Subject: Cordless robot for cleaning private pools

Hello,

We run a chain of pool shops, each with its own small workshop. Our customers want a robot that cleans the pool without a cable in the water. We would like you to design a cordless robotic pool cleaner for us, at 30,000 a year.

It has to clean the floor and climb the walls to the waterline, in pools up to 2.5 m deep. On one charge it should keep a lightly soiled floor clean for 8 hours, at 44 W on average. On full power it should move at least 15 m³ of water an hour. It should travel at 10 m/min or more, hold 2.5 litres of dirt and keep back grains of 0.2 mm. The dirt must stay inside when the robot is lifted out.

Our shelves and cartons take 550 x 440 x 300 mm. One person carries it, so please stay under 13 kg dry. People pull it out with one hand while it is still full of water; allow 250 N for that.

The water is chlorinated or salted and reaches 35 °C. The robot lies in the sun, and is stored drained at anything from -10 to 45 °C. Everything electrical must be sealed to IP68 and pass a leak test at 0.5 bar. Children will play with it, so every way to the pump must pass a place where no opening is wider than 6 mm.

Owners should empty it and change worn brushes without tools. Our workshops must be able to clear a jammed pump with a screwdriver, without opening anything that has to stay dry. The owner also needs a sure way to lock out all the motors for storage and transport.

Processes and suppliers are up to you.

Regards,
Head of product, pool equipment

**Design reasoning**

**What the water asks for**

At 2.5 m the water presses with 0.25 bar; the leak test doubles that. The energy is fixed: 44 W x 8 h = 352 Wh. A pack of 25.2 V and 14 Ah holds just that.

The hard case is the wall. There only the pump's jet holds the robot on, while its weight in water pulls it down. I therefore want a robot only slightly heavier than water, with a strong jet straight away from the surface it cleans.

**Layout: a flooded body round one dry box**

| Choice | Taken | Alternative, and why it loses |
|---|---|---|
| Body | flooded, with a dry motor box | A dry hull of only 300 x 300 x 150 mm displaces 13.5 kg. It floats, even at the 13 kg limit |
| Running gear | one track a side, driven at the rear | With rear-driven wheels only the rear pair grips, and on a wall it carries about 13 of the jet's 16 N. A track uses all of it |
| Pump | axial, after the filter | 20 m³/h against 0.1 bar at 2,850 rpm is a specific speed of about 210. Radial wheels suit values below about 100 |
| Brush drive | geared from the front wheels | A motor of its own needs another sealed shaft |

Water enters a 150 x 25 mm slot in the floor, rises through a chimney into the basket, passes the mesh and leaves upward. A silicone flap on the chimney falls shut when the pump stops. The battery lies low. Foam fills the side panels, and sits high in the lid and in the front of the tub, where two steel plates trim the robot.

**Holding on to a wall**

At 20 m³/h, 5.6 kg/s leaves a 50 mm throat at 2.8 m/s: a thrust of 16 N. At 15 m³/h it would be 9 N, so climbing sizes the pump, not the flow target. By estimate the robot displaces 10.9 litres. At 11.6 kg that leaves 7 N to carry, so the tracks need a friction of 7/16 = 0.44. Some 0.6 litres of foam see to that, in the lower half of the side panels and at the sides of the lid's float: without them it would be 12 N and 0.75, which wet tiles seldom give. By estimate they move the centre of buoyancy forward by 2 mm. That is 0.2 N m, against the 7 N x 150 mm = 1 N m that keeps both ends down.

**Track drive**

Each gear motor gives 0.6 N m at 110 rpm. Straight on the wheel, that is 15 N for both sides at 56 m/min: far too fast, and only about twice the 7 N of weight, with the brushes still to turn. An 18-tooth pinion in an 84-tooth ring gives 4.67:1, so 2.5 N m at the wheel after losses. At the track's 81 mm middle radius this is 31 N a side, at 23.6 rpm and 12 m/min. Grip gives out before the motors do.

The motor shaft passes two lip seals and ends in a loose coupling, because box and side frame are separate mouldings and never line up exactly. The wheels run on acetal bushes on fixed 10 mm axles, with water as the lubricant.

There is no tensioner. The track is moulded 9 mm short, 0.8% of its loop. With a 3 x 34.5 mm web and a modulus of about 40 MPa, that pulls with roughly 35 N in each run.

A 54-tooth gear on the front wheel turns the brush three times as fast as the wheel. The fins bend 2.5 mm on the floor.

**Keeping the box dry and the pump cool**

At 0.5 bar the 239 x 165 mm sealed area lifts the lid with 1,970 N. Eighteen screws take 110 N each, besides the gasket's squeeze. They stand close to the gasket and 42 to 46 mm apart along the sides, to keep the rim shut between them. Round the two rear corners it is 62 mm, the place to watch in the leak test. How far the rim bends there has to be worked out first, and a screw added if the gasket loses its squeeze.

The pump motor draws 4.4 A at 24 V for 84 W at the shaft, so some 22 W becomes heat. It hangs in a turret of the lid, in gap filler. Through 0.015 m² of 2.8 mm plastic wall, at 0.2 W/mK, the heat needs about 21 K, which puts the motor near 60 °C in 35 °C water.

**Materials and processes**

At 30,000 a year the plastics are injection moulded. That asks for draft, even walls, and openings that slides or the core can reach.

| Pieces | Material | Process |
|---|---|---|
| Shell, side frames | ABS, 3 to 3.5 mm, painted | injection moulding |
| Tub, side panels, wheel covers, handle pocket, grille, brush holders | ASA, for sun | injection moulding |
| Lid, brow, grip, top cover, display, sensor windows | PC | injection moulding |
| Motor box and lid | PC-ABS V0, flame-retardant round the cells | injection moulding |
| Wheels, brush gears, latch | acetal, runs wet | injection moulding |
| Pinions, couplings, impeller, hinge arms, motor adapters | PA6-GF30 | injection moulding |
| Deflector; inflow ring | PP-GF30; ABS | injection moulding |
| Basket and cover | PP; the basket is moulded round four woven meshes | injection moulding |
| Tracks; brush sheets, magnetic cap | TPU; TPE | injection moulding |
| Gasket, charging cover | silicone | pressed |
| Flaps; battery pads, baffles | silicone; foam | die cut |
| Floats | closed-cell foam | foamed in a shut mould |
| Axles, shafts, brush rod | stainless 316 | turned or ground |
| Trim weights | stainless 316 | stamped |

Bought: three brushless motors, battery pack, shaft seals, bushes, sealed plugs, charging socket, water probe, test valve, reed switch and screws.

**Cables**

Motor and battery leads stay in the box. Four leads from the shell, for display, two sensors and charging, end in sealed M8 plugs on the box lid, with slack on which the shell lifts off. No cable crosses a moving joint.

**Lifting, locking out and small fingers**

The handle is a slot in the nose, so the robot hangs nose up and the rear drain flaps empty it. Ribs under the shell lead the pull round the slot and along the shoulders to the screws. If the two foremost screws take it all, 250 N is 125 N each.

A magnetic cap in the underside works a changeover reed switch inside the box. It opens the circuit that holds the main switch on, which cuts all three drives. A broken lead does the same; with a switch that the cap closes, it would leave them live. Nothing pierces the wall.

The cage round the pump's inlet has 5.2 mm slots. But its foot ring stands 15 mm above the box lid, and with the basket out a 9 mm gap between ring and lid ribs leads in from below. A skirt under the ring must shut it. The outlet grille has three equal slots between its hub, two rings of 1.7 mm and its rim: (25.2 - 4.7 - 2 x 1.7)/3 = 5.7 mm at the foot and 5.9 mm at the top. Rings of 1.4 mm, 7 mm apart, would leave up to 6.7 mm at the rim. The grille's hub lets a driver through to the impeller's screw and is 6.6 to 6.8 mm wide, so the deflector's closed hub stands 0.8 mm below it and shuts that way. Only a screwdriver frees the deflector.

**Assembly and service**

The motor box is closed and leak-tested as a unit, then gets its pump parts and is screwed into the tub. Handle pocket, brushes, side frames, wheels, tracks, panels and basket follow. The shell is built up aside, plugged in, and screwed on from below.

The owner presses the latch, opens the lid and lifts out the basket. The lid stays open at 114°, because its weight passes over the pins at 105°. The brush sheets unhook from a slot in their holders. For a jammed pump, two screws free the deflector, which slides out forward under the open lid; one more frees the impeller.

**Check against the brief**

The model does not yet have the skirt under the pump's cage, the larger pack or the higher foam, nor the seals and closer fits that the 0.2 mm grains ask for below. They must be in it before it is released.

| Target | Verdict |
|---|---|
| 550 x 440 x 300 mm | Met: 495 x 395 x 265 mm |
| 13 kg | Met: 11.6 kg |
| 2.5 m, IP68, 0.5 bar | To be tested, on display, sensors and charging socket as well as the box |
| 8 h at 44 W | To be tested: 352 Wh is just enough, with no reserve for ageing; a larger pack has to give one. With all motors at their rating it lasts 14 Ah / 5.8 A = 2.4 h |
| 15 m³/h | To be tested; estimate about 20 |
| 10 m/min | To be tested at the 21 V of a nearly empty pack; 12 at the motors' rated 24 V |
| Walls to the waterline | To be tested, together with the trim; needs friction of 0.44, and more where the nose leaves the water. At a sharp floor edge the brushes meet the wall before the tracks do, by 6.6 mm even without their fins. Whether their turning lifts the nose has to be worked out; if not, they must move back |
| 2.5 litres of dirt | Met: 2.9 inside the basket |
| 0.2 mm grains | Missed for the whole flow: the mesh is to be ordered with 0.15 mm openings, but an estimated sixth leaks in at the hull's joints and goes round it. Soft seals must close the joints of shell, lid, side frames and tub to less than 0.2 mm, and seals or closer fits the gaps of 0.4 mm and more round the latch, the side panels' hooks, the brush gears' necks and the rib through the handle pocket. The seals' sections and squeeze have to be worked out, and the latch then has to hold the lid against that squeeze. The handle pocket has no drains, as they would open into the hull; it empties as the robot hangs |
| Dirt stays in | To be tested |
| 250 N lift | To be tested at the nose lip |
| 35 °C water with chlorine or salt, sun, -10 to 45 °C storage | To be tested, above all acetal and PA6, which chlorine attacks; the PC must be a UV-stabilised grade |
| 6 mm openings | Missed under the cage: 9 mm, until the skirt is in. Met elsewhere: 5.2 mm at the inlet, at most 5.9 mm at the outlet, and 0.8 mm under the grille's hub |
| Emptying and brushes without tools | Met |
| Pump cleared with the box shut | Met |
| Motor lock-out | Not shown yet: the cap is to cut all three drives, and so is a broken lead of the reed switch. The reed must be chosen to switch with the magnet 7.6 mm away, and the cap's grip tested by shaking |

Two more weak spots: the centre of buoyancy lies only about 6.5 mm above the centre of mass by estimate, as the foam low in the side panels costs some 2 mm, so the robot rights itself slowly. Foam has to move higher; how much is still to be calculated. And the brushes span 248 mm of a 395 mm wide robot, so the strip beside a wall is brushed only when the robot drives at that wall head-on. Its steering program must include such runs.

design.py (build123d, millimetres) builds the pieces and their assembly, and ends with product, the parts list, where each made piece names the folder of its shop programs. Its other words: bodies: what moves as one, the first standing still; joins: how the copies of a body hold; joints: a tree, each at 0 in the pose drawn; stops: copies that meet at the end of a range; couples: gears, screws, belts and cables; rolls: how it runs on the floor; cables: drawn only; order: each copy with the way it comes from, and how far; show: about six seconds of the product at work; along: threaded on before the wire is fixed; limbs: a latch, tab or flap that bends as part of its piece; yearly: how many are made in a year; spec: the ratings, loads, sizes and flows of such a product; drives: what moves each axis. Part 1 of 3:

FILE: design.py
"""Cordless tracked pool cleaner. The nose points to -y; the robot's left side is +x."""

import functools
import math

from build123d import *


# ---- moulding ----
WALL = 3  # shell
THICK = 3.5  # tub and side frames
THIN = 2.5  # covers, wheels, small mouldings
RIB = 1.8
DRAFT = 1  # degrees
GAP = 0.3  # between mouldings that only meet
SHUT = 0.1  # in the joints of the hull: what leaks in there goes round the filter

# ---- running gear ----
WHEELBASE = 300
AXLE_Y = WHEELBASE / 2
AXLE_Z = 87  # also the radius over the track's ribs
TRACK_X, TRACK_W = 158.5, 34.5  # inner edge, width
TRACK_R, TRACK_WEB = 79.5, 3  # inner face round a wheel
TRACK_SHORT = 9  # its free loop is so much shorter than the way round the wheels
RIBS, GROOVES = 96, 22  # on a track; in a wheel's rim
RIB_FOOT, RIB_TOP, RIB_BEVEL = 7.5, 5, 9
TOOTH_H, TOOTH_TIP, TOOTH_FLANK, TOOTH_Z = 4, 4.4, 14, (3.5, 23.5)  # the track's inner teeth, one under every second rib
COVER_R, COVER_DISH_R = 79, 70
COVER_Z = (25, 32.5, 36, 39)  # from the track's inner edge: back of the ring, dish, top of the ring, star
STAR = ((69, 60), (25, 62), (51, 163))  # radius and angle of an arm's tip, root and shoulder
BRUSH_Y, BRUSH_Z, BRUSH_R = -215, 40.5, 43  # its fins bend 2.5 on the floor: each scrubs through 39 degrees
BRUSH_X = (3.2, 124)  # ends of each half
BRUSH_FINS = 16  # places round it; the sheet's seam takes one

# ---- shell ----
BODY_X = 156  # half width between the tracks
NOSE_R = 84
SKIRT_Z = 79  # lower edge of the shell
DISH, DISH_BLEND = 8, 5  # the deck is sunk so far between the shoulders
DECK_Z = AXLE_Z + NOSE_R - DISH
DISH_Z = (140, 190)  # levels of the two outlines that bound the dish
DISH_LOW = ((116, -201, 14), (116, -20, 300), (70, 150, 5))
DISH_HIGH = ((166, -299, 64), (166, -13, 350), (116, 175, 5))
HAUNCH_X, HAUNCH, HAUNCH_FROM = 120, 11, -40  # the shoulders rise inward toward the rear
ARCH_X, ARCH_Z, ARCH_R = 129, 88, 8  # opening over the brush
SEAT_Z = DECK_Z - 2  # the lid's seat
SEAT_FRONT, SEAT_RAMP = 1.5, 30  # room and lead-in ahead of the lid's edge, which swings forward as it lifts
LEAN = 25.6  # of the lid's and the tower's sides
SEAM_Y, SEAM_LEAN = 23, 18.7  # between lid and tower, at the seat
CAP_AT, CAP_SLOPE = (45, 226), 10.8  # the top cover's lower edge: a point (y, z) and its rise
CANOPY = ((118, -120, 24), (133, -45, 300), (133, 100, 130), (74, 203, 118))  # lid and top cover in plan, at the seat
ROOF_R, ROOF_Y, ROOF_Z = 370, 78, 263
ROOF_EDGE = 15
NECK = ((165, 140, 150, 188, 12), (185, 138, 126, 178, 14), (205, 137, 104, 168, 42), (227, 124, 74, 162, 80), (255, 116, 65, 159, 78))  # z, half width at y = 0 and at the rear, rear y, corner
CHEEK_Y, CHEEK_LEAN = -34, 49  # front edge of the flange that the lid shuts over
BAY = (107, -107, 29, 24)  # opening over the basket: half width, front, rear, corner
HANDLE, HANDLE_BLEND = ((82, -199, 6), (82, -164, 26)), 2.5
LIP_RIB, LIP_RIB_T = (120, -203, 133.5), 2  # under the handle's lip: half length, y, lower edge; its thickness there
LIP_NOTCH_PLAY, LIP_NOTCH_LEAN = 0.4, 5  # its room in the side walls of the handle pocket
HANDLE_RIB, HANDLE_RIB_T = (87.2, -166, 126), 2.3  # on each side of the handle: x, rear end, lower edge; its root
SHOULDER_RIB_Z, SHOULDER_RIB_T = 151, 2.1  # from the nose through the two front screw bosses of each side
SEAT_HOLES, SEAT_HOLE_D = ((76, -111), (86.5, -111)), 3
DISPLAY = ((102, -157, 4), (119, -124.5, 1.5))
SENSOR_X, SENSOR_Z, SENSOR_Y = 109, 122, -218  # centre of each recess, and its floor
SENSOR_RECESS, SENSOR_PANE, BEZEL = (32, 17), (29, 14), (40, 25, 0.9)
PUMP_Y, OUTLET_D = 97, 54
CHARGE_AT = (46, 117)
SCOOP = (92, -101, 167)  # finger room under the brow: half width, back, floor
BROW = (98, -88, -123, -66)  # half width, y of its ends, front and rear
GRIP_X, GRIP_H = 81, 8

# ---- side panel, seen from the side ----
PANEL_X = 191.5
PANEL_END, PANEL_HALF = 112, 78.5
BAND = ((-140, 120, 0), (10, 120, 55), (50, 78, 150), (66, 33, 0), (128, 1, 0), (128, 66, 0), (42, 140, 200), (-14, 172, 0), (-140, 172, 0))
BAND_PROUD = 2.2
SILL_Z = 33
PANEL_RIM = 74  # half height of its box, which runs clear of the track's teeth
PANEL_HOOK_Y, PANEL_HOOK_W, BARB = 45, 14, 0.7
FLOAT = ((65, 72, 5), (65, 102, 90), (87, 157.8, 4))
LOW_FLOAT = ((87, 16.2, 4), (65, 69, 4))  # under the shelf that carries the other

# ---- screws in plastic: diameter, length; their pilot holes are 0.8 d ----
BIG, LONG, SMALL = (3.5, 13), (3.5, 16), (2.9, 9.5)
BIG_PILOT, BIG_CLEAR, BIG_BOSS = 2.8, 4.2, 8
SMALL_PILOT, SMALL_CLEAR, SMALL_BOSS = 2.3, 3.4, 6.6

# ---- gears, wheels and shafts ----
MODULE, FACE, BACKLASH = 1.5, 8, 0.3
PINION_T, RING_T, SUN_T = 18, 84, 54
MOTOR_OFF, MOTOR_ANGLE = MODULE * (RING_T - PINION_T) / 2, -45  # from the rear axle
LAY_OFF, LAY_TO_BRUSH = MODULE * (SUN_T + PINION_T) / 2, MODULE * PINION_T
PINION_X, INNER_GEAR_X = 157.5, 129  # inner faces of the two planes of gears
SHAFT_D, SHAFT_FLAT = 8, 7
EDGE = 0.5  # chamfer of shaft ends
PLAY = 0.2  # of a shaft in its bush, taken off the shaft; the press fit and the swelling of acetal use up 0.07
BUSH_FIT = 0.08  # a bush's seat is so much smaller; its flange is trapped as well
COUPLING_X, COUPLING_D, COUPLING_WEB = 129, 14, 1.5
TANG, TANG_PLAY = (6, 7.5), 0.25  # a drive motor's shaft ends in two flats: across, long; their play in the coupling
WHEEL_W, HUB_Z, HUB_D = 24.5, (1, 27), 18
WHEEL_GATE = (12.5, 30)  # radius and angle of the post that takes the mould's gate, clear of the bush
SNAP_R, SNAP_Z = 58, 20  # the bead that holds a wheel cover
AXLE_D, AXLE_HEAD, AXLE_X = 10, (14, 2), (141, 186.8)  # under its head, and its end
HOLDER_R, HOLDER_HEX, HEX_TURN, SHEET = 26, 13, 30, 3  # the hexagon has a flat toward the T-slot
T_SLOT = (3.5, 6.3, 22, 18.5)  # in a holder: half its mouth, half its room, and the radii of the room's roof and floor
ROD_X = 151.5  # half the brush rod

# ---- chassis ----
FLOOR_Z = 12
FLOOR_TOP, HOOD_TOP = FLOOR_Z + THICK, ARCH_Z + THICK
TUB_X, TUB_FRONT, TUB_TOP = 136, -170, 148  # outside at the floor; top of the side walls
HOOD_Y = -230.8
LUG_X, LUG_R = (125, 128), 19
CHEEK_X = LUG_X[1] + 2 * SHUT  # inner edge of a side frame's deep rim
FRAME_X = BODY_X - THICK  # inner face of a side frame's plate
FRAME_SCREWS = ((-70, 28), (70, 28), (-150, 113), (0, 136), (150, 113), (205, 87))  # y, z; the first two also locate it
NOSE_SCREW, NOSE_WELL = (-210, 83), 10  # one more holds its nose to the tub's ear against the track's pull; the well that it is sunk in
SHELL_SCREWS, SHELL_PILOT_L = tuple((146, y) for y in (-125, -30, 30, 125)), 18
PLUG_D = 8  # the holes through which a driver reaches them
POCKET_SCREWS, POCKET_GATE = ((50, -200),), (47.2, -200)
POCKET = (((81, -215, 10), (81, -184, 14)), ((86.5, -222, 10), (86.5, -160, 30)))  # at its floor and at the deck
POCKET_Z = 100.6
INTAKE, INTAKE_Y = (150, 25), -62
DRAINS, DRAIN_FLAP = ((62, -4), (62, 169)), (56, 36)  # the rear pair empties it as it hangs by its handle
TRIM, TRIM_Y, TRIM_SCREW_X, TRIM_CORNER, TRIM_HOLE = (220, 44, 4), -138, 80, 5, 5
KEY_AT, KEY_D = (0, 150), 15  # the magnetic cap
MAGNET = (10, 3)
REED_OFF = 7  # a reed switch does not sense a magnet that faces its middle
NOSE_FLOAT, NOSE_FLOAT_Z = (98, 38), (50, 136)
LID_FLOAT, LID_FLOAT_Z = (82, -78, 8, 10), 203  # half width, front, rear, corner; its underside
GUIDE_Z, GUIDE_RAMP = (29.5, 45), 30  # the ribs that guide the basket flare between these levels

# ---- filter basket ----
BASKET, BASKET_Z, BASKET_WALL, BASKET_DRAFT = (103, -103, 25, 20), (19, 156), 2, 1.5  # half width, front, rear, corner; at its rim
BASKET_Y = (BASKET[1] + BASKET[2]) / 2
CHIMNEY, CHIMNEY_Z = (160, 42), 64
MESH, MESH_Z, MESH_CORNER = 0.3, 24, 4
LONG_MESH, SHORT_MESH = (160, 119), (82, 88)
CATCH_W, CATCH_Z, CATCH_PROUD = 18, (118, 134), 1.3  # the two buttons that hold the cover, and their windows
COVER_LIP = 0.8  # the cover's ends stand so far out over the basket's rim
CARRY, CARRY_H, CARRY_BAR = (90, 84), 38, (16, 11)  # the cover's handle: half its length at the foot and on top; its height; its bar, wide and deep
FLAP, FLAP_CORNER = 1.5, 6
PEG_D, PEG_HEAD, FLAP_HOLE = 4, (8, 1.5), 4.1  # the pegs are staked
HOLD_DOWN = (96, -45)  # here the lid keeps the basket on its seat

# ---- motor box ----
BOX, BOX_Z, BOX_WALL = (119, 47, 211, 12), (24, 108), 3.6  # half width, front, rear, corner; at its rim
BOX_FLANGE, BOX_LID = (12.5, 4.2), 4
BOX_TOP = BOX_Z[1] + BOX_LID
BOX_SCREW_PITCH, BOX_SCREW_OUT = 42, 6  # along the long sides; outside the wall, close to the gasket
BOX_SCREWS = (*[((k - 2.5) * BOX_SCREW_PITCH, y) for k in range(6) for y in (BOX[1] - BOX_SCREW_OUT, BOX[2] + BOX_SCREW_OUT)], *[(side * (BOX[0] + BOX_SCREW_OUT), y) for side in (-1, 1) for y in (66, 112, 158)])
BOX_FEET = ((100, 64), (100, 170))
CORD, GROOVE = 3, (4, 2.25)  # gasket cord; its groove, wide and deep
SEAT_X, ADAPTER = 114, 3.8  # a drive motor's seat in the box, and the ring between them
MOTOR_X, MOTOR_D, MOTOR_L, MOTOR_PCD, MOTOR_BOSS = SEAT_X - ADAPTER, 36, 82, 28, 22
PUMP_Z, PUMP_D, PUMP_L, PUMP_PCD, PUMP_BOSS = 178, 57, 75, 38, 25
BOSS_H, SEAL = 2.5, (16, 5)
SEAL_LEAD = (0.6, 1.5)  # lead-in of 22 degrees on the seals' bores and shafts, to DIN 3760
SEAL_BOSS = 14
BATTERY, BATTERY_Y, CRADLE_H = (134, 76, 72), 92, 46
PAD, PAD_X, PAD_CORNER = (16, 60, 3), 50, 3
PORTS = tuple((x, y) for x in (98, -98) for y in (68, 96, 124))
BOARD, BOARD_Y, BOARD_Z = (190, 62), 174, 100
BOARD_HOLES = ((90, 26), (90, -26), (-90, 26), (-90, -26), (29, -26), (-29, -26), (24, 26))
SOCKETS = {"left sensor": (-78, -24), "display": (-64, -24), "left motor": (-45, -22), "pump": (-14, -22), "battery": (4, -23), "charger": (18, -24), "right motor": (45, -22),
           "reed": (64, -24), "right sensor": (78, -24), "probe": (-88, -12)}  # on the main board, which hangs face down
PCB, BOARD_CORNER, BOARD_HOLE = 1.6, 2, 3.2
HEAT_PAD, HEAT_PAD_Y = (50, 30), 173  # between the back of the pump's driver and the lid, which the water cools

# ---- pump ----
IMPELLER_Z, IMPELLER_D, IMPELLER_HUB = (195, 211), 71, 28  # foot of its hub, end of the shaft
BLADES, BLADE_SPAN, BLADE_RISE, BLADE_SWEEP, BLADE_Z = 3, 80, 10, 14, 199  # the last is the level of the leading edge
BLADE, BLADE_EDGE, BLADE_CAMBER = 2.4, 0.8, 0.8  # a blade's section: thick in the middle, thin at both edges, hollow toward the outlet
DUCT = ((36.8, 197), (36.5, 217.5), (25, 246), (25.2, 255))  # inner radius, z: mouth, joint, throat, end
STAND_Z, CAGE_R, CAGE_BARS, CAGE_TOP = 127, 57, 48, (51, 202)  # its slots are 5.2 wide at most, too narrow for a child's finger
APRON, APRON_SCREWS = (47.5, 50.5), ((14, 211),)  # ahead of the pump's axis; x, z
TONGUE_W, TONGUE_PLAY, EYE = 12, 0.15, (42, 46)  # the deflector's tongue, its play, and the eye that holds it down, behind the pump's axis
GRILLE_Z, GRILLE_FLANGE, GRILLE_PROUD = DUCT[-1][1] + 0.8, 1.4, 1.4
GRILLE_RINGS = ((4, 0.7), (11.25, 0.85), (18.65, 0.85))  # radius, and half the thickness at the foot: the slots are 5.7 wide there

# ---- lid hinge, top cover, display and sensors ----
HINGE_X, HINGE_Y, HINGE_Z, LID_OPENS = 52, 80, 248, 114  # its weight passes over the pins at 105 degrees
NECK_R, ARM_FOOT, ARM_FOOT_Z, ARM_SCREW_Y = (30, 39), 3.7, 243, (20, 35)
ARM_W, ARM_HUB, ARM_EYE, ARM_FLANGE, ARM_WEB = 9, 11.4, 10, 2.6, 3
LIP, LIP_GAP = (4, 1.6), 0.2  # the top cover reaches under the lid's rear edge: how far, how thick
HINGE_PIN = (4, 20)
CAP_SCREWS, CAP_PAD = ((73, 74), (27, 139)), 5.2
LATCH_Y, LATCH_W, LATCH_LEAF, LATCH_BARB, LATCH_ROOT = -112, 20, 2.2, 2.5, 128  # its leaf's front face; where it bends
LATCH_SCREWS, LATCH_Z, LATCH_TURN = ((15.5, -119.3),), 148, 3.8
HOOK_X, HOOK_Y, HOOK_Z = (111, 122), -58, 146.2  # the cables' hooks under the seat
WELL_D, WELL_Z = 19, 246
POD, POD_Y, POD_Z, POD_GLAND_X = (191, 24.4), -141, 139, 60
DISPLAY_BOARD, DISPLAY_BOARD_Z, DISPLAY_HOLES = (180, 18), 155.8, (-84, -12, 84)
SENSOR_CABLE = (-7, -4)  # on the sensor board
BAFFLE_X, BAFFLE = 0, 3
SENSOR_CASE, SENSOR_BACK, SENSOR_BOARD, SENSOR_BOARD_Y, SENSOR_SCREW_Y = (36, 21), -198, (31, 16), -204, -190


# ======================================================================
# Shapes that many pieces share
# ======================================================================
def slope(degrees):
    return math.tan(math.radians(degrees))


def polar(radius, degrees):
    return radius * math.cos(math.radians(degrees)), radius * math.sin(math.radians(degrees))


def both(half):
    """The corners (x, y, radius) of an outline that is symmetric about x = 0, from those on +x, front to rear."""
    return [*half, *[(-x, y, r) for x, y, r in reversed(half)]]


def oblong(x0, x1, y0, y1, r=0):
    return [(x0, y0, r), (x1, y0, r), (x1, y1, r), (x0, y1, r)]


def centred(width, depth, r=0, at=(0, 0)):
    return oblong(at[0] - width / 2, at[0] + width / 2, at[1] - depth / 2, at[1] + depth / 2, r)


def outline(corners, z=0, grow=0, least=0.3):
    """A closed wire at height z through corners (x, y, radius), counter-clockwise, moved outward by grow."""
    bends = []
    for before, (x, y, r), after in zip([corners[-1], *corners], corners, [*corners[1:], corners[0]]):
        a, b = Vector(x - before[0], y - before[1]).normalized(), Vector(after[0] - x, after[1] - y).normalized()
        turn = math.atan2(a.cross(b).Z, a.dot(b))
        out = Vector(a.Y + b.Y, -a.X - b.X).normalized()
        tip = Vector(x, y, z) + out * (grow / math.cos(turn / 2))
        if r:
            r = max(r + grow * math.copysign(1, turn), least)
            run = r * abs(math.tan(turn / 2))
            bends.append((tip - a * run, tip - out * math.copysign(r / math.cos(turn / 2) - r, turn), tip + b * run))
        else:
            bends.append((tip,))
    edges = []
    for bend, following in zip(bends, [*bends[1:], bends[0]]):
        if len(bend) == 3:
            edges.append(Edge.make_three_point_arc(*bend))
        edges.append(Edge.make_line(bend[-1], following[0]))
    return Wire(edges)


def prism(corners, z0, z1, draft=DRAFT, grow=0, least=0.3):
    """The outline at z0, carried to z1; it narrows by the draft on the way, or widens if that is negative."""
    return Solid.make_loft([outline(corners, z0, grow, least), outline(corners, z1, grow - abs(z1 - z0) * slope(draft), least)], ruled=True)


def post(at, z0, z1, d, draft=DRAFT):
    """A boss or a core pin: d across at z0, narrowing toward z1."""
    base = Plane((at[0], at[1], z0), x_dir=(1, 0, 0), z_dir=(0, 0, z1 - z0))
    if not draft:
        return Solid.make_cylinder(d / 2, abs(z1 - z0), base)
    return Solid.make_cone(d / 2, d / 2 - abs(z1 - z0) * slope(draft), abs(z1 - z0), base)


def rod(at, z0, z1, d):
    return post(at, z0, z1, d, 0)


def pilot(at, mouth, end, d):
    """A cored hole for a tapping screw; it is d across 5 mm in."""
    return post(at, mouth, end, d + 0.1, 0.6)


def lead_in(at, mouth, end, d, flare):
    """The cone at the mouth of a bore that is d across."""
    return Solid.make_cone(d / 2 + flare, d / 2, abs(end - mouth), Plane((*at, mouth), x_dir=(1, 0, 0), z_dir=(0, 0, end - mouth)))


def rib(a, b, z0, z1, thick=RIB, draft=0.6):
    """A rib from a to b that stands on z0."""
    run = Vector(*b) - Vector(*a)
    return Pos(*a) * Rot(Z=math.degrees(math.atan2(run.Y, run.X))) * prism(oblong(0, run.length, -thick / 2, thick / 2), z0, z1, draft)


def block(x0, x1, y0, y1, z0, z1):
    return Solid.make_box(abs(x1 - x0), abs(y1 - y0), abs(z1 - z0), Plane((min(x0, x1), min(y0, y1), min(z0, z1))))


def across(corners, x0, x1, grow=0):
    """An outline in (y, z), carried from x0 to x1."""
    return Plane.YZ * prism(corners, x0, x1, 0, grow)


def turned(points):
    """A profile of (radius, z), turned about z."""
    return Solid.revolve(Face(Wire.make_polygon([(r, 0, z) for r, z in points])), 360, Axis.Z)


def ring_of(shape, count, start=0):
    return [Rot(Z=start + 360 * k / count) * shape for k in range(count)]


def paired(points):
    return [(side * x, y) for x, y in points for side in (1, -1)]


def radial(centre, radius, degrees):
    dx, dy = polar(radius, degrees)
    return centre[0] + dx, centre[1] + dy


def bearing_of(a, b):
    return math.degrees(math.atan2(b[1] - a[1], b[0] - a[0]))


def gear_outline(teeth, inner=False):
    """Involute teeth of 20 degrees, one centred on +x; inner gives the room that a ring gear's teeth leave."""
    pitch = MODULE * teeth / 2
    base = pitch * math.cos(math.radians(20))
    root, tip = (pitch - 0.8 * MODULE, pitch + 1.25 * MODULE) if inner else (pitch - 1.25 * MODULE, pitch + MODULE)
    involute = lambda r: math.sqrt((r / base) ** 2 - 1) - math.acos(base / r)
    half = lambda r: math.degrees((math.pi * MODULE + (BACKLASH if inner else -BACKLASH)) / (4 * pitch) + involute(pitch) - involute(max(r, base)))
    low = max(root, base)
    radii = [low + (tip - low) * f for f in (0, 0.2, 0.55, 1)]
    edges = []
    for k in range(teeth):
        middle, following = 360 * k / teeth, 360 * (k + 1) / teeth
        rising, falling = ([Vector(polar(r, middle + way * half(r))) for r in radii[::-way]] for way in (-1, 1))
        gap = [falling[-1], *([Vector(polar(root, middle + half(low))), Vector(polar(root, following - half(low)))] if root < low else []), Vector(polar(low, following - half(low)))]
        edges += [Edge.make_spline(rising), Edge.make_line(rising[-1], falling[0]), Edge.make_spline(falling), *(Edge.make_line(a, b) for a, b in zip(gap, gap[1:]))]
    return Face(Wire(edges))


def hexagon(flats):
    return [(*polar(flats / math.sqrt(3), 60 * k), 0) for k in range(6)]


def flatted(z0, z1, d=SHAFT_D):
    """The end of a shaft with its flat toward +x."""
    return rod((0, 0), z0, z1, d) - block(SHAFT_FLAT - SHAFT_D / 2, d, -d, d, z0 - 1, z1 + 1)


FRONT_AXLE, REAR_AXLE, BRUSH_AXIS = (-AXLE_Y, AXLE_Z), (AXLE_Y, AXLE_Z), (BRUSH_Y, BRUSH_Z)
MOTOR_AXIS = radial(REAR_AXLE, MOTOR_OFF, MOTOR_ANGLE)
BRUSH_OFF = math.dist(FRONT_AXLE, BRUSH_AXIS)
LAY_AXIS = radial(FRONT_AXLE, LAY_OFF, bearing_of(FRONT_AXLE, BRUSH_AXIS) - math.degrees(math.acos((LAY_OFF**2 + BRUSH_OFF**2 - LAY_TO_BRUSH**2) / (2 * LAY_OFF * BRUSH_OFF))))
PUMP_AT = (0, PUMP_Y)
O = (0, 0)
FRONT = Plane((0, 0, 0), x_dir=(1, 0, 0), z_dir=(0, -1, 0))  # seen from ahead: x, z, and -y toward the eye


# ======================================================================
# The skin. Each body takes `sunk`: 0 gives the outside, a wall's thickness the room inside
# ======================================================================
def side_view(x, lift, radius, bottom):
    """The body across x: nose, shoulder and tail."""
    lean = 2
    out, up = polar(radius, lean)
    top = AXLE_Z + radius
    nose, tail = Vector(x, -AXLE_Y - out, AXLE_Z + up), Vector(x, AXLE_Y + out, AXLE_Z + lift + up)
    foot = [Vector(x, p.Y + way * (p.Z - bottom) * slope(lean), bottom) for p, way in ((nose, -1), (tail, 1))]
    bulge = radius * math.sqrt(0.5)
    return Wire([
        Edge.make_line(foot[0], nose),
        Edge.make_three_point_arc(nose, (x, -AXLE_Y - bulge, AXLE_Z + bulge), (x, -AXLE_Y, top)),
        Edge.make_line((x, -AXLE_Y, top), (x, HAUNCH_FROM, top)),
        Edge.make_bezier((x, HAUNCH_FROM, top), (x, 40, top), (x, 90, top + lift), (x, AXLE_Y, top + lift)),
        Edge.make_three_point_arc((x, AXLE_Y, top + lift), (x, AXLE_Y + bulge, AXLE_Z + lift + bulge), tail),
        Edge.make_line(tail, foot[1]),
        Edge.make_line(foot[1], foot[0])])


def behind_seam(shift=0):
    lean = slope(SEAM_LEAN)
    return across([(SEAM_Y - 60 * lean, SEAT_Z - 60, 0), (300, SEAT_Z - 60, 0), (300, SEAT_Z + 140, 0), (SEAM_Y + 140 * lean, SEAT_Z + 140, 0)], -200, 200, -shift)


def cap_level(y):
    return CAP_AT[1] + (y - CAP_AT[0]) * slope(CAP_SLOPE)


def over_cap_edge(shift=0):
    return across([(-60, cap_level(-60), 0), (280, cap_level(280), 0), (280, 330, 0), (-60, 330, 0)], -210, 210, -shift)


def wedge(sunk):
    """The room between the tower's two leaning sides."""
    half = lambda z: CANOPY[1][0] - (z - SEAT_Z) * slope(LEAN)
    return FRONT * prism(both([(half(150), 150, 0), (half(270), 270, 0)]), -260, 60, 0, -sunk)


@functools.cache
def hull(sunk):
    """Nose, shoulders and tail, with the dish between the shoulders."""
    edge, bottom = BODY_X + 1 + 10 * sunk, SKIRT_Z - 2 * sunk
    beyond = HAUNCH * (BODY_X - edge) / (BODY_X - HAUNCH_X)
    body = Solid.make_loft([side_view(x, lift, NOSE_R - sunk, bottom) for x, lift in ((-edge, beyond), (-HAUNCH_X, HAUNCH), (HAUNCH_X, HAUNCH), (edge, beyond))], ruled=True)
    funnel = Solid.make_loft([outline(both(c), z - sunk * 0.9, sunk * 0.5) for c, z in zip((DISH_LOW, DISH_HIGH), DISH_Z)], ruled=True)
    floor_r = NOSE_R - DISH - sunk
    floor = across([(-AXLE_Y - floor_r, 0, 0), (250, 0, 0), (250, AXLE_Z + floor_r, 0), (-AXLE_Y - floor_r, AXLE_Z + floor_r, floor_r)], -190, 190)
    dish = funnel.cut(floor).solid()
    if sunk:
        return body.cut(dish).clean()
    dish = dish.fillet(DISH_BLEND, new_edges(funnel, floor, combined=dish))
    dished = body.cut(dish).solid()
    return dished.fillet(DISH_BLEND, new_edges(body, dish, combined=dished))


@functools.cache
def skin(sunk):
    """The shell's body: the hull, the lid's seat, and the tower with the flange that the lid shuts over."""
    neck = Solid.make_loft([outline(both([(front, 0, 0), (rear, y, r)]), z - sunk * 0.67, -sunk * 0.8) for z, front, rear, y, r in NECK])
    foot = block(-170, 170, 0, 178 - sunk, 152 - sunk, NECK[0][0] + 6)
    tower = (neck + foot) & wedge(sunk) & behind_seam(sunk)
    front = CHEEK_Y - (9 if sunk else 0)
    flange = wedge(sunk + THIN + 2 * GAP) & across([(front - 8 * slope(CHEEK_LEAN), SEAT_Z - 8, 0), (50, SEAT_Z - 8, 0), (50, 226, 0), (front + 65 * slope(CHEEK_LEAN), 226, 0)], -190, 190)
    flange -= behind_seam(sunk + 1)
    seat = prism(both([*CANOPY[:2], (CANOPY[1][0], 60, 0)]), SEAT_Z - sunk, 200, -3, 2 * GAP + sunk) - behind_seam(sunk + 0.5)
    display = prism(both(DISPLAY), SEAT_Z - sunk, 200, -3, GAP + sunk)
    return (hull(sunk) - seat - display + tower + flange - over_cap_edge(-sunk)).clean()


def roof(sunk):
    return Pos(0, ROOF_Y, ROOF_Z - ROOF_R) * Rot(0, 90, 0) * Solid.make_sphere(ROOF_R - sunk)


def roof_level(x, y, sunk=0):
    return ROOF_Z - ROOF_R + math.sqrt((ROOF_R - sunk) ** 2 - x * x - (y - ROOF_Y) ** 2)


@functools.cache
def canopy(sunk):
    """Lid and top cover as one dome: leaning sides under a round roof."""
    inset = sunk / math.cos(math.radians(LEAN))
    foot = SEAT_Z - 10
    dome = prism(both(CANOPY), foot, ROOF_Z + 3, LEAN, 10 * slope(LEAN) - inset, least=26 - inset) & roof(sunk)
    dome = dome.solid()
    return dome.fillet(ROOF_EDGE - sunk, dome.faces().filter_by(GeomType.SPHERE)[0].edges())


@functools.cache
def lid_body(sunk):
    half, back, floor = SCOOP
    scoop = prism(both([(half - 26, back - 40, 0), (half + 30, back - 39, 0), (half - 16, back - 1.5, 40)])[1:-1], floor - sunk, 230, -3, sunk)
    return canopy(sunk) - scoop


# ======================================================================
# Shell, lid and what sits in them
# ======================================================================
def sensor_recess(side):
    return FRONT * prism(centred(*SENSOR_RECESS, 3, (side * SENSOR_X, SENSOR_Z)), -SENSOR_Y, 260, -9)


def sensor_pane(side):
    return FRONT * prism(centred(*SENSOR_PANE, 2, (side * SENSOR_X, SENSOR_Z)), -SENSOR_Y - THIN - 0.5, -SENSOR_Y + 0.5, -DRAFT)


def bezel_room(side, grow=0):
    return FRONT * prism(centred(*BEZEL[:2], 6.5, (side * SENSOR_X, SENSOR_Z - 0.7)), -SENSOR_Y, 260, DRAFT, grow)


def sensor_pocket(side):
    """The wall behind a recess. It rises to the nose, so that the core draws out past it."""
    x, half, low = side * SENSOR_X, SENSOR_RECESS[0] / 2 + THIN - 0.4, SENSOR_Z - SENSOR_RECESS[1] / 2 - THIN + 0.4
    pocket = FRONT * prism([(x - half, low, 5), (x + half, low, 5), (x + half + 0.6, 160, 0), (x - half - 0.6, 160, 0)], -SENSOR_Y - THIN - 1, 240, -9)
    return pocket & prism(oblong(-200, 200, -300, SENSOR_Y + THIN), SENSOR_TOP, low - 6, 0.6) + prism(oblong(-200, 200, -300, SENSOR_Y + THIN), SENSOR_TOP, 160, -0.6)


SENSOR_TOP = SENSOR_Z + SENSOR_CASE[1] / 2
SADDLE_TOP = HINGE_Z + HINGE_PIN[0] / 2 + 0.2
SADDLES = [side * (HINGE_X + way * 7.6) for side in (1, -1) for way in (1, -1)]


def arch():
    return FRONT * prism(both([(ARCH_X + 1.5, 60, 0), (ARCH_X, ARCH_Z, ARCH_R)]), 200, 280, 0)


def hook_window(side):
    """Through this the mould reaches a cable hook."""
    return prism(centred(HOOK_X[1] - HOOK_X[0] + 1.4, 11, 1, (side * (sum(HOOK_X) / 2 + 0.7), HOOK_Y)), SEAT_Z + 0.5, HOOK_Z, 3)


def cable_hook(side):
    inner, outer = (side * x for x in HOOK_X)
    hanger = rib((inner - side * 2.4, HOOK_Y), (inner + side * 2, HOOK_Y), SEAT_Z - 1, HOOK_Z, 7.6) - hook_window(side)
    return hanger + block(inner, outer, HOOK_Y - 3.6, HOOK_Y + 3.6, HOOK_Z, HOOK_Z + 2.2) + rib((outer - side * 1.8, HOOK_Y), (outer, HOOK_Y), HOOK_Z + 2.2, HOOK_Z + 6.5, 7.2)


def seat_front():
    """The front wall of the lid's seat, set forward and sloped."""
    half, front, corner = CANOPY[0]
    plan = lambda z: outline(oblong(-half, half, front - SEAT_FRONT - (z - SEAT_Z) * slope(SEAT_RAMP), front + 55, corner), z)
    return Solid.make_loft([plan(SEAT_Z), plan(DECK_Z + 0.5)], ruled=True)


def lip_rib(grow=0, lean=DRAFT):
    """It runs on past the corners of the handle opening. Its edge is round, for the fingers."""
    (half, y, low), top = LIP_RIB, 146
    tip, root = LIP_RIB_T / 2, LIP_RIB_T / 2 + (top - low) * slope(lean)
    return across([(y - tip, low, 0.8), (y + tip, low, 0.8), (y + root, top, 0), (y - root, top, 0)], -half, half, grow)


def handle_ribs():
    """They lead the pull on the handle round its opening and along the shoulders to the tub's screws."""
    (x, rear, low), nose = HANDLE_RIB, -AXLE_Y - NOSE_R
    beside = [rib((side * x, nose), (side * x, rear), DECK_Z, low, HANDLE_RIB_T) for side in (1, -1)]
    return [lip_rib(), *beside, *(rib((at[0], nose), at, AXLE_Z + NOSE_R, SHOULDER_RIB_Z, SHOULDER_RIB_T) for at in paired(SHELL_SCREWS[1:2]))]


def make_shell():
    half, front, rear, corner = BAY
    room, midst = skin(WALL), skin(WALL / 2)
    body, opening = (skin(0) & block(-BODY_X, BODY_X, -300, 300, 0, 280)).solid(), prism(both(HANDLE), 136, 170, -DRAFT)
    opened = body.cut(opening).solid()
    with BuildPart() as shell:
        add(opened.fillet(HANDLE_BLEND, new_edges(body, opening, combined=opened)))
        add(room, mode=Mode.SUBTRACT)
        # the pockets of the two sensors
        for side in (1, -1):
            add([sensor_pocket(side) & midst, (bezel_room(side) & hull(-BEZEL[2])) - midst])
            add([sensor_recess(side), sensor_pane(side)], mode=Mode.SUBTRACT)
        # the ribs that carry the handle
        add([shape & midst for shape in handle_ribs()])
        # bosses for the screws of tub, sensors and latch, cored up to the wall
        bosses = [(at, TUB_TOP, BIG_BOSS, BIG_PILOT, SHELL_PILOT_L) for at in paired(SHELL_SCREWS)] + [(at, SENSOR_TOP, SMALL_BOSS, SMALL_PILOT, 12) for at in paired([(SENSOR_X, SENSOR_SCREW_Y)])]
        bosses += [(at, LATCH_Z, SMALL_BOSS, SMALL_PILOT, 10) for at in paired(LATCH_SCREWS)]
        add(Compound([post(at, z, 175, d - 0.4, -DRAFT) for at, z, d, *_ in bosses]) & midst)
        add([pilot(at, z, z + deep, hole) for at, z, _, hole, deep in bosses], mode=Mode.SUBTRACT)
        # the latch's notch, and hooks that keep the cables out of the basket's way
        add([prism(oblong(-LATCH_W / 2 - 0.5, LATCH_W / 2 + 0.5, LATCH_Y - GAP, front + 5), 155, 165, -DRAFT), hook_window(1), hook_window(-1)], mode=Mode.SUBTRACT)
        add([cable_hook(1), cable_hook(-1)])
        # room for what is left of the gates of lid and side frames
        under = AXLE_Z + NOSE_R - WALL
        add([prism(centred(3.5, 11, 1, (CANOPY[1][0] - 1.25, 0)), SEAT_Z - 0.8, SEAT_Z + 0.2, -DRAFT), *(prism(centred(7, 12, 1, at), under - 0.5, under + 0.7) for at in paired([(BODY_X - 1.5, 0)]))], mode=Mode.SUBTRACT)
        add(seat_front(), mode=Mode.SUBTRACT)
        # openings: basket bay, display, brush, and two holes in the seat that let air out from under the deck
        add([prism(oblong(-half, half, front, rear, corner), 150, 170, -DRAFT), prism(centred(*POD, 5, (0, POD_Y)), 155, 165, -DRAFT, GAP)], mode=Mode.SUBTRACT)
        add([arch(), *(rod(at, SEAT_Z - WALL - 1, SEAT_Z + 1, SEAT_HOLE_D) for at in SEAT_HOLES)], mode=Mode.SUBTRACT)
        # the tower: the doorway by which deflector and impeller come out, socket, hinge slots and saddles, pads for the top cover's screws
        door = DUCT[1][0] + THIN + 0.8
        add([prism(both([(door, 25, 0), (door, PUMP_Y + 4, 20), (16, PUMP_Y + 35, 12)]), CAGE_TOP[1] + 2, 250, -0.6), post(CHARGE_AT, 233, 250, 23, -DRAFT)], mode=Mode.SUBTRACT)
        add([prism(oblong(x - ARM_W / 2 - 1, x + ARM_W / 2 + 1, HINGE_Y - 35, HINGE_Y + 15, 2), 220, 245, -DRAFT) for x in (HINGE_X, -HINGE_X)], mode=Mode.SUBTRACT)
        add(Compound([rib((x, HINGE_Y - 8), (x, HINGE_Y + 22), 228, SADDLE_TOP, 2.7) for x in SADDLES]) & over_cap_edge(-1))
        add([across(oblong(HINGE_Y - 2.15, HINGE_Y + 2.15, HINGE_Z - 2.1, 260, 2.1), x - 2, x + 2) for x in SADDLES], mode=Mode.SUBTRACT)
        for at in paired(CAP_SCREWS):
            level = cap_level(at[1])
            add([rod(at, level - WALL, level, 12), post(at, level - WALL, level - CAP_PAD, 8.6)])
            add([rod(at, level, level + 3, 9), rod(at, level - CAP_PAD - 1, level + 1, BIG_CLEAR)], mode=Mode.SUBTRACT)
    return shell.part


SEAM_GAP = 1.1  # the lid's rear edge swings up through it


def make_lid():
    room, midst = lid_body(THIN), lid_body(THIN / 2)
    screws, (x, y) = paired([(HINGE_X, y) for y in ARM_SCREW_Y]), HOLD_DOWN
    with BuildPart() as lid:
        add(lid_body(0) - behind_seam(-SEAM_GAP) - block(-200, 200, -200, 300, 100, SEAT_Z))
        add(room, mode=Mode.SUBTRACT)
        # bosses for the hinge arms, the two webs that hold the basket down, the latch's window
        webs = [rib((side * (x - 3), y), (side * 140, y), 232, SEAT_Z, 2.5, 0.52) for side in (1, -1)]
        add(Compound([post(at, ARM_FOOT_Z, 262, SMALL_BOSS - 0.2, -DRAFT) for at in screws] + webs) & midst)
        add([pilot(at, ARM_FOOT_Z, roof_level(*at, THIN) - 0.6, SMALL_PILOT) for at in screws], mode=Mode.SUBTRACT)
        add(prism(oblong(-LATCH_W / 2 - 0.8, LATCH_W / 2 + 0.8, LATCH_Y - 0.5, LATCH_Y + 7, 0.6), SCOOP[2] - THIN - 1, SCOOP[2] + 1, -DRAFT), mode=Mode.SUBTRACT)
    return lid.part


def make_lid_float():
    """Closed-cell foam under the lid's roof. It lifts the centre of buoyancy, so that the robot rights itself"""
    half, front, rear, corner = LID_FLOAT
    with BuildPart() as foam:
        add(prism(oblong(-half, half, front, rear, corner), LID_FLOAT_Z, ROOF_Z, 2))
        add(roof(THIN), mode=Mode.INTERSECT)
    return foam.part


def make_lid_latch():
    """A hairpin spring under the deck. Its barb lies over the floor of the lid's finger room and its ledge under the deck, so that a pull on the lid
    does not load the bend; a finger pushes the barb back. A shutter on its back closes the lid's window. x is the robot's y, y is its z"""
    (screw_x, fixed), front, back = LATCH_SCREWS[0], LATCH_Y, LATCH_Y + LATCH_LEAF
    barb, ledge, bend, half = SCOOP[2] + 0.5, SEAT_Z - WALL - GAP, LATCH_ROOT - 3, LATCH_LEAF / 2
    inside, under = (front - fixed - half) / 2 - 0.1, SCOOP[2] - THIN - GAP
    shutter = [(back, under - 1.8, 0), (back + 4.2, under - 1.5, 0), (back + 4.2, under, 0), (back, under, 0)]
    profile = [(fixed - half, LATCH_Z, 0), (fixed - half, bend - LATCH_LEAF, inside + LATCH_LEAF), (back, bend - LATCH_LEAF, inside + LATCH_LEAF), *shutter, (back, barb + 1, 3), (front - 0.6, barb + 6, 0.8),
               (front - LATCH_BARB, barb + 6, 0.6), (front - LATCH_BARB, barb, 0), (front, barb, 0), (front, ledge, 0), (front - 3, ledge, 0), (front - 3, ledge - 2, 0), (front, ledge - 4.5, 0),
               (front, bend, inside), (fixed + half, bend, inside), (fixed + half, LATCH_Z, 0)]
    slot = Plane.XZ * prism([(fixed - SMALL_CLEAR / 2, screw_x - 1.7, 1.6), (fixed + SMALL_CLEAR / 2, screw_x - 1.7, 1.6), (fixed + 2, screw_x + 6, 0), (fixed - 2, screw_x + 6, 0)], -LATCH_Z - 1, -LATCH_Z + 4, 0)
    with BuildPart() as latch:
        add([prism(profile, 0, LATCH_W / 2, 0.52), prism(oblong(fixed - 3.9, fixed + 3.9, LATCH_Z - 2.7, LATCH_Z + 0.14), 0, screw_x + 4, 0.52)])
        add(slot, mode=Mode.SUBTRACT)
        mirror(about=Plane.XY)
    return latch.part


def brow_plan(z0, z1, grow=0, draft=DRAFT):
    """The brow's lens-shaped outline."""
    half, ends, front, rear = BROW
    radius = lambda y: (half**2 + (y - ends) ** 2) / (2 * abs(y - ends))
    return post((0, front + radius(front)), z0, z1, 2 * (radius(front) + grow), draft) & post((0, rear - radius(rear)), z0, z1, 2 * (radius(rear) + grow), draft)


def make_lid_brow():
    with BuildPart() as brow:
        add(brow_plan(190, 245) & prism(oblong(-BROW[0] + 8, BROW[0] - 8, -140, 0), 190, 245))
        add(roof(-THIN), mode=Mode.INTERSECT)
        add(roof(0), mode=Mode.SUBTRACT)
    return brow.part


def make_lid_grip():
    """The orange bar along the brow's edge: a lip for the fingers, with a flange that is welded under the brow."""
    front = prism(oblong(-GRIP_X, GRIP_X, -140, -96), 225, 185)
    with BuildPart() as grip:
        add(brow_plan(225, 188, 1.3) & front)
        add(roof(0), mode=Mode.INTERSECT)
        add([roof(GRIP_H), brow_plan(186, 226, -2) & roof(2), brow_plan(186, 226, -8, -DRAFT), lid_body(-GAP)], mode=Mode.SUBTRACT)
    return grip.part


def make_top_cover():
    room, midst = canopy(THIN), canopy(THIN / 2)
    collar, cheek = GRILLE_Z + GRILLE_FLANGE, ARM_HUB / 2 + 1.2
    with BuildPart() as cover:
        add(canopy(0) & behind_seam() & over_cap_edge())
        add(room, mode=Mode.SUBTRACT)
        add(prism(oblong(-3, 3, 159.4, 161.3), 246, 250, DRAFT) & over_cap_edge())  # a land for the mould's gate
        # the lip that shuts the seam from below, notched for the hinge arms
        lip = (canopy(THIN + LIP_GAP) & behind_seam(-SEAM_GAP - LIP[0])) + (midst & behind_seam()) - behind_seam(3) - canopy(THIN + LIP_GAP + LIP[1])
        add((lip & over_cap_edge(1)) - [prism(oblong(x - ARM_W / 2 - 0.7, x + ARM_W / 2 + 0.7, 30, 70), 245, 265, 0) for x in (HINGE_X, -HINGE_X)])
        # screw bosses, keepers over the hinge pins, ribs that lead the lid's stop to the front bosses, the grille's collar, the socket's well
        inside = [post(at, cap_level(at[1]), 265, BIG_BOSS - 0.4, -DRAFT) for at in paired(CAP_SCREWS)]
        inside += [rib((x, HINGE_Y - 6), (x, HINGE_Y + 6), 264, SADDLE_TOP + 0.1, 2.2) for x in SADDLES]
        inside += [rib((side * (HINGE_X + way), 56.5), (side * (HINGE_X + way), 70), 262, 243, 1.8) for side in (1, -1) for way in (cheek, -cheek)]
        inside += [rib((side * (HINGE_X + cheek), 66), (side * (CAP_SCREWS[0][0] - 2), 72), 262, 238, 2.1) for side in (1, -1)]
        inside += [post(PUMP_AT, collar, 265, OUTLET_D + 4, -DRAFT), post(CHARGE_AT, WELL_Z - THIN, 265, WELL_D + 4, -DRAFT)]
        add([shape & midst for shape in inside])
        add([pilot(at, cap_level(at[1]), roof_level(*at, THIN) - 2, BIG_PILOT) for at in paired(CAP_SCREWS)], mode=Mode.SUBTRACT)
        add([post(PUMP_AT, 255, 270, OUTLET_D, -DRAFT), post(CHARGE_AT, WELL_Z, 270, WELL_D, -0.5), rod(CHARGE_AT, 240, 250, 12.2)], mode=Mode.SUBTRACT)
    return cover.part


def make_charging_cover():
    """A rubber plug for the socket's well, with a tab for the finger nail."""
    top = roof_level(*CHARGE_AT) - WELL_Z + 0.5
    with BuildPart() as plug:
        add(rod(O, 3, top, WELL_D + 0.8))
        fillet(plug.edges().sort_by(Axis.Z)[-1], 1)
        add(prism(oblong(5, WELL_D / 2 + 3, -3.5, 3.5, 2), top - 1.5, top, 0))
        add(rod(O, 2, top - 2, 15), mode=Mode.SUBTRACT)
    return plug.part


def make_outlet_grille():
    """Its top follows the roof. A driver reaches the impeller's screw through its hub once the deflector, whose own hub shuts that way, is out."""
    bore, edge, high = DUCT[-1][0], OUTLET_D / 2, 10
    here = Pos(0, -PUMP_Y, -GRILLE_Z)
    with BuildPart() as grille:
        add([*ring_of(rib((4, 0), (bore + 0.6, 0), 0, high, 1.4), 6), *(turned([(r - t, 0), (r + t, 0), (r + t - 0.15, high), (r - t + 0.15, high)]) for r, t in GRILLE_RINGS)])
        add(here * roof(0.5), mode=Mode.INTERSECT)
        add(turned([(bore, 0), (edge + 2, 0), (edge + 2, GRILLE_FLANGE), (edge - 0.1, GRILLE_FLANGE), (edge - 0.2, high), (bore + 0.15, high)]) & here * roof(-GRILLE_PROUD))
    return grille.part


def arm_stop():
    """The angle, below the forward direction, of the spoke's face that meets the top cover's edge when the lid is open."""
    z = roof_level(HINGE_X + ARM_W / 2, 56, THIN)
    y = SEAM_Y + (z - SEAT_Z) * slope(SEAM_LEAN)
    return LID_OPENS - math.degrees(math.atan2(z - HINGE_Z, HINGE_Y - y))


def make_hinge_arm():
    """A gooseneck of I-section that reaches round the top cover's edge; its foot is a channel. Drawn about the pin: x is the robot's y, y is its z."""
    inner, outer = NECK_R
    foot, face, toe = ARM_FOOT_Z - HINGE_Z, 180 + arm_stop(), ARM_SCREW_Y[0] - HINGE_Y - 5
    with BuildSketch() as side:
        Circle(outer)
        Circle(inner, mode=Mode.SUBTRACT)
        Polygon(O, (-60, foot), polar(70, 225), polar(60, face), align=None, mode=Mode.INTERSECT)
        Rectangle(outer + 9, outer - inner, rotation=face, align=(Align.MIN, Align.MIN))
        Circle(outer, mode=Mode.INTERSECT)
        fillet(side.vertices().sort_by_distance((*polar(inner, face), 0))[0], 2)
    with BuildSketch() as pocket:
        add(side.sketch)
        offset(amount=-ARM_FLANGE)
        Circle(ARM_EYE / 2 + 0.3, mode=Mode.SUBTRACT)
    with BuildPart() as arm:
        extrude(side.sketch, ARM_W / 2, dir=(0, 0, 1), taper=0.6)
        add([post(O, 0, ARM_HUB / 2, ARM_EYE), prism([(toe, foot, 0), (toe, foot - ARM_FOOT - 1, 0), (5.5 - outer, foot - 12.5, 0), (1.5 - outer, foot, 0)], 0, ARM_HUB / 2, 0.6)])
        extrude(Pos(Z=ARM_WEB / 2) * pocket.sketch, ARM_HUB, dir=(0, 0, 1), mode=Mode.SUBTRACT)
        mirror(about=Plane.XY)
        add([rod(O, -7, 7, HINGE_PIN[0] - 0.04), arm_channel(), *arm_holes()], mode=Mode.SUBTRACT)
    return arm.part


def arm_channel():
    under = HINGE_Z - ARM_FOOT_Z + ARM_FOOT
    return Plane.XZ * prism(oblong(ARM_SCREW_Y[0] - HINGE_Y - 8, 0.8 - NECK_R[1], -3, 3), under, under + 12, -0.6)


def arm_holes():
    foot = ARM_FOOT_Z - HINGE_Z
    return [Solid.make_cylinder(SMALL_CLEAR / 2, 30, Plane((y - HINGE_Y, foot - ARM_FOOT - 0.5, 0), z_dir=(0, 1, 0))) for y in ARM_SCREW_Y]


def pocket_body(sunk):
    body = Solid.make_loft([outline(both(POCKET[0]), POCKET_Z + sunk, -sunk), outline(both(POCKET[1]), DECK_Z + sunk, -sunk)], ruled=True)
    return body.fillet(7 - sunk, body.edges().group_by(Axis.Z)[0])


def make_handle_pocket():
    """It lines the handle opening, and runs on under the nose so that the fingers hook."""
    hood = HOOD_TOP
    with BuildPart() as pocket:
        add(pocket_body(0) & skin(WALL + SHUT))
        add([post(at, POCKET_Z + 1, hood, BIG_BOSS + 0.3) for at in paired(POCKET_SCREWS)])
        add([pocket_body(THIN), lip_rib(LIP_NOTCH_PLAY, LIP_NOTCH_LEAN)], mode=Mode.SUBTRACT)
        add([pilot(at, hood, POCKET_Z + 1.2, BIG_PILOT) for at in paired(POCKET_SCREWS)], mode=Mode.SUBTRACT)
    return pocket.part


def make_display_lens():
    with BuildPart() as lens:
        add(prism(both(DISPLAY), SEAT_Z, DECK_Z))
        add(prism(centred(*POD, 5, (0, POD_Y)), SEAT_Z, SEAT_Z - 1.5, 3, -2.2))  # a lip that locates it in the pod
        add(prism(centred(*POD, 5, (0, POD_Y)), SEAT_Z, SEAT_Z - 2, -3, -3.4), mode=Mode.SUBTRACT)
    return lens.part


def pod_body(sunk):
    return prism(centred(*POD, 5, (0, POD_Y)), SEAT_Z + sunk, POD_Z + sunk, DRAFT, -sunk)


def make_display_pod():
    with BuildPart() as pod:
        add(pod_body(0))
        add(pod_body(2), mode=Mode.SUBTRACT)
        add([post((x, POD_Y), DISPLAY_BOARD_Z, POD_Z + 1, SMALL_BOSS - 0.6, -DRAFT) for x in DISPLAY_HOLES])
        add([*(pilot((x, POD_Y), DISPLAY_BOARD_Z, POD_Z + 2.5, SMALL_PILOT) for x in DISPLAY_HOLES), rod((POD_GLAND_X, POD_Y), POD_Z - 1, POD_Z + 3, 8.2)], mode=Mode.SUBTRACT)
    return pod.part


SENSOR_FACE = -SENSOR_Y - THIN + SENSOR_BACK  # from the open back of a sensor's case to the face that lies on the shell


def sensor_room(sunk):
    return prism(centred(*SENSOR_CASE, 3), -1, SENSOR_FACE - sunk, 0.6, -sunk)


def make_sensor_window():
    """A cup of infrared-clear plastic: z runs forward from its open back, and its pane plugs the nose."""
    ledge, top, screw = SENSOR_BACK - SENSOR_BOARD_Y + PCB, SENSOR_CASE[1] / 2, SENSOR_BACK - SENSOR_SCREW_Y
    with BuildPart() as window:
        add([sensor_room(0) - block(-30, 30, -30, 30, -2, 0), prism(centred(*SENSOR_PANE, 2), SENSOR_FACE - 1, SENSOR_FACE + THIN, DRAFT, -0.15)])
        add(prism(centred(*SENSOR_CASE, 3), -1, ledge, 0.6, -2), mode=Mode.SUBTRACT)
        add([prism(centred(*SENSOR_CASE, 3), ledge - 1, SENSOR_FACE - 2, 0.6, -3.3), prism(centred(*SENSOR_PANE, 2), SENSOR_FACE - 3, SENSOR_FACE + THIN - 1.8, DRAFT, -1.9)], mode=Mode.SUBTRACT)
        # the ear for its screw
        add(prism(oblong(-6, 6, top - 2, top), 0, screw - 5, 0.55))
        add(Plane.XZ * prism(oblong(-SMALL_CLEAR / 2, SMALL_CLEAR / 2, screw - 10, screw + SMALL_CLEAR / 2, 1.65), -top - 1, -top + 3, 0), mode=Mode.SUBTRACT)
    return window.part


def baffle_outline():
    """The section of the room between a sensor's board and its pane, and a little more: y, z."""
    board, shoulder, pane = SENSOR_BACK - SENSOR_BOARD_Y + PCB, SENSOR_FACE - 2, SENSOR_FACE + THIN - 1.3
    wide, narrow = SENSOR_CASE[1] / 2 - 3.2, SENSOR_PANE[1] / 2 - 1.8
    return both([(wide, board, 0), (wide, shoulder, 0), (narrow, shoulder, 0), (narrow, pane, 0)])


def make_sensor_baffle():
    """Black foam between emitter and receiver: it keeps the pane's own reflection from the receiver"""
    with BuildPart() as baffle:
        add(prism(baffle_outline(), 0, BAFFLE, 0))
    return baffle.part


# ======================================================================
# Tracks, wheels, gears and brushes. z runs outward, x along the robot, y up
# ======================================================================
FREE_Y = AXLE_Y - TRACK_SHORT / 4  # centres of the free track's two ends

def track_spots():
    """The ribs' places, evenly spaced along the middle of the web. Each looks outward along its own x, from the line between the axles."""
    middle = TRACK_R + TRACK_WEB / 2
    pitch = (4 * FREE_Y + 2 * math.pi * middle) / RIBS
    spots = []
    for k in range(RIBS // 2):
        along = (k + GROOVES / 2 - RIBS / 4) * pitch
        straight = max(-FREE_Y, min(along, FREE_Y))
        spots.append(Pos(-straight, 0) * Rot(Z=90 + math.degrees((along - straight) / middle)))
    return spots + [Rot(Z=180) * spot for spot in spots]


def tooth_outline():
    tip, root = TOOTH_TIP / 2, TOOTH_TIP / 2 + (TOOTH_H + 1) * slope(TOOTH_FLANK)
    return [(TRACK_R - TOOTH_H, -tip, 0.8), (TRACK_R + 1, -root, 0), (TRACK_R + 1, root, 0), (TRACK_R - TOOTH_H, tip, 0.8)]


def make_track():
    """TPU of 95 Shore A, drawn at its free length, so that its ends lie a little inside the wheels. These stretch it by 0.8 per cent, a pull of about 35 N in each run."""
    back = TRACK_R + TRACK_WEB
    start = TRACK_W - RIB_BEVEL
    cleat = Solid.make_loft([
        outline([(back - 1, -RIB_FOOT / 2, 0), (top, -wide / 2, 0), (top, wide / 2, 0), (back - 1, RIB_FOOT / 2, 0)], z)
        for z, top, wide in ((0, AXLE_Z, RIB_TOP), (start, AXLE_Z, RIB_TOP), (TRACK_W, back + 0.8, RIB_TOP))], ruled=True)
    tooth = prism(tooth_outline(), *TOOTH_Z, 0)
    with BuildPart() as track:
        with BuildSketch():
            SlotCenterToCenter(2 * FREE_Y, 2 * back)
            SlotCenterToCenter(2 * FREE_Y, 2 * TRACK_R, mode=Mode.SUBTRACT)
        extrude(amount=TRACK_W)
        add([spot * cleat for spot in track_spots()])
        add([spot * tooth for spot in track_spots()[::2]])
    return track.part


WEB_Z = (FACE, FACE + 3)
HUB_WAIST = HUB_Z[0] + 9.2  # the floor of the inner bush's seat


def barb_windows(z0, z1):
    """Through these the mould reaches the backs of the barbs that hold the cover."""
    return ring_of(turned([(SNAP_R - 0.65, z0), (SNAP_R + 3.8, z0), (SNAP_R + 3.1, z1), (SNAP_R - 0.35, z1)]) & prism(oblong(40, 70, -12.5, 12.5), z0, z1, 3), 6)


def wheel_body():
    """Rim with its grooves, web, hub, spokes and the ring that the cover snaps onto."""
    lean, seat, top, (web0, web1) = slope(0.6), 6 - BUSH_FIT / 2, SNAP_Z + 3, WEB_Z
    rim, groove = TRACK_R + WHEEL_W / 2 * lean, tooth_outline()
    with BuildPart() as wheel:
        add(turned([(rim - THIN + 0.1, 0), (rim, 0), (rim - WHEEL_W * lean, WHEEL_W), (rim - THIN + 0.2, WHEEL_W), (rim - THIN, web1),
                    (SNAP_R - 0.1, web1), (SNAP_R - 0.3, top), (SNAP_R - 2.2, top), (SNAP_R - 2.4, web1), (HUB_D / 2, web1), (HUB_D / 2 - 0.2, HUB_Z[1]),
                    (6.3, HUB_Z[1]), (seat, HUB_Z[1] - 0.5), (seat, HUB_Z[1] - 9.2), (5.7, HUB_Z[1] - 9.2), (5.6, HUB_WAIST), (seat, HUB_WAIST), (seat, HUB_Z[0] + 0.5), (6.3, HUB_Z[0]),
                    (HUB_D / 2 - 0.1, HUB_Z[0]), (HUB_D / 2, web0), (rim - THIN, web0)]))
        backing = (prism(groove, web0, 0, 0.75, 2.5) + prism(groove, web0, WHEEL_W, 0.75, 2.7)) & rod(O, 0, WHEEL_W, 2 * rim - 2)
        add(ring_of(backing, GROOVES, 90))
        add(ring_of(prism(groove, TOOTH_Z[0] - 0.7, WHEEL_W + 1, -0.6, 0.4), GROOVES, 90), mode=Mode.SUBTRACT)
        add(ring_of(rib((HUB_D / 2 - 1, 0), (SNAP_R + 6, 0), web1, SNAP_Z - 3.5), 6, 30))
        add([*ring_of(rib((HUB_D / 2 - 1, 0), (30, 0), SNAP_Z - 3.5, top, RIB - 0.12), 6, 30), post(polar(*WHEEL_GATE), web1, HUB_Z[1], 4)])
        add(ring_of(turned([(SNAP_R - 1, SNAP_Z), (SNAP_R + 0.6, SNAP_Z), (SNAP_R + 0.6, SNAP_Z + 0.6), (SNAP_R - 0.5, top), (SNAP_R - 1, top)]) & block(40, 70, -11, 11, 0, 30), 6))
        add([*barb_windows(web0 - 1, SNAP_Z), *(rod(polar(25, 60 * k), web0 - 1, web1 + 1, 12) for k in range(6))], mode=Mode.SUBTRACT)  # water drains through the web
    return wheel.part


def make_drive_wheel():
    with BuildPart() as wheel:
        add(wheel_body())
        add(post(O, FACE, 0, MODULE * RING_T + 8.4) - Solid.extrude(gear_outline(RING_T, inner=True), (0, 0, FACE)))
    return wheel.part


def make_idler_wheel():
    with BuildPart() as wheel:
        add(wheel_body())
        add(Solid.extrude(gear_outline(SUN_T), (0, 0, FACE)) - post(O, FACE, 0, MODULE * SUN_T - 8.4, -DRAFT))
    return wheel.part


def star(size=1, turn=0):
    return [(*polar(r * size, a + turn + 120 * k), 0) for k in range(3) for r, a in STAR]


def cover_dish(sunk):
    """The body under the cover's outer face: a raised ring round a shallow dome."""
    back, dish, top, _ = COVER_Z
    rim, foot = COVER_R - sunk, back - 2 * sunk
    crown = [(COVER_DISH_R + 0.3 * sunk, 0, dish - sunk), (COVER_DISH_R / 2, 0, dish + 1.1 - sunk), (0, 0, dish + 1.5 - sunk)]
    ring = [(0, 0, foot), (rim, 0, foot), (rim - 0.15, 0, top - 1 - sunk), (rim - 1, 0, top - sunk), (COVER_R - 3.6 - 0.2 * sunk, 0, top - sunk), crown[0]]
    return Solid.revolve(Face(Wire([*Wire.make_polygon(ring, close=False).edges(), Edge.make_three_point_arc(*crown), Edge.make_line(crown[-1], ring[0])])), 360, Axis.Z)


def pry_notch():
    """In a cover's rim, to lever it off by"""
    back, dish, *_ = COVER_Z
    return prism(oblong(-COVER_R - 1.5, THIN + 0.6 - COVER_R, -5, 5), back - 1, dish + 1.6, 3)
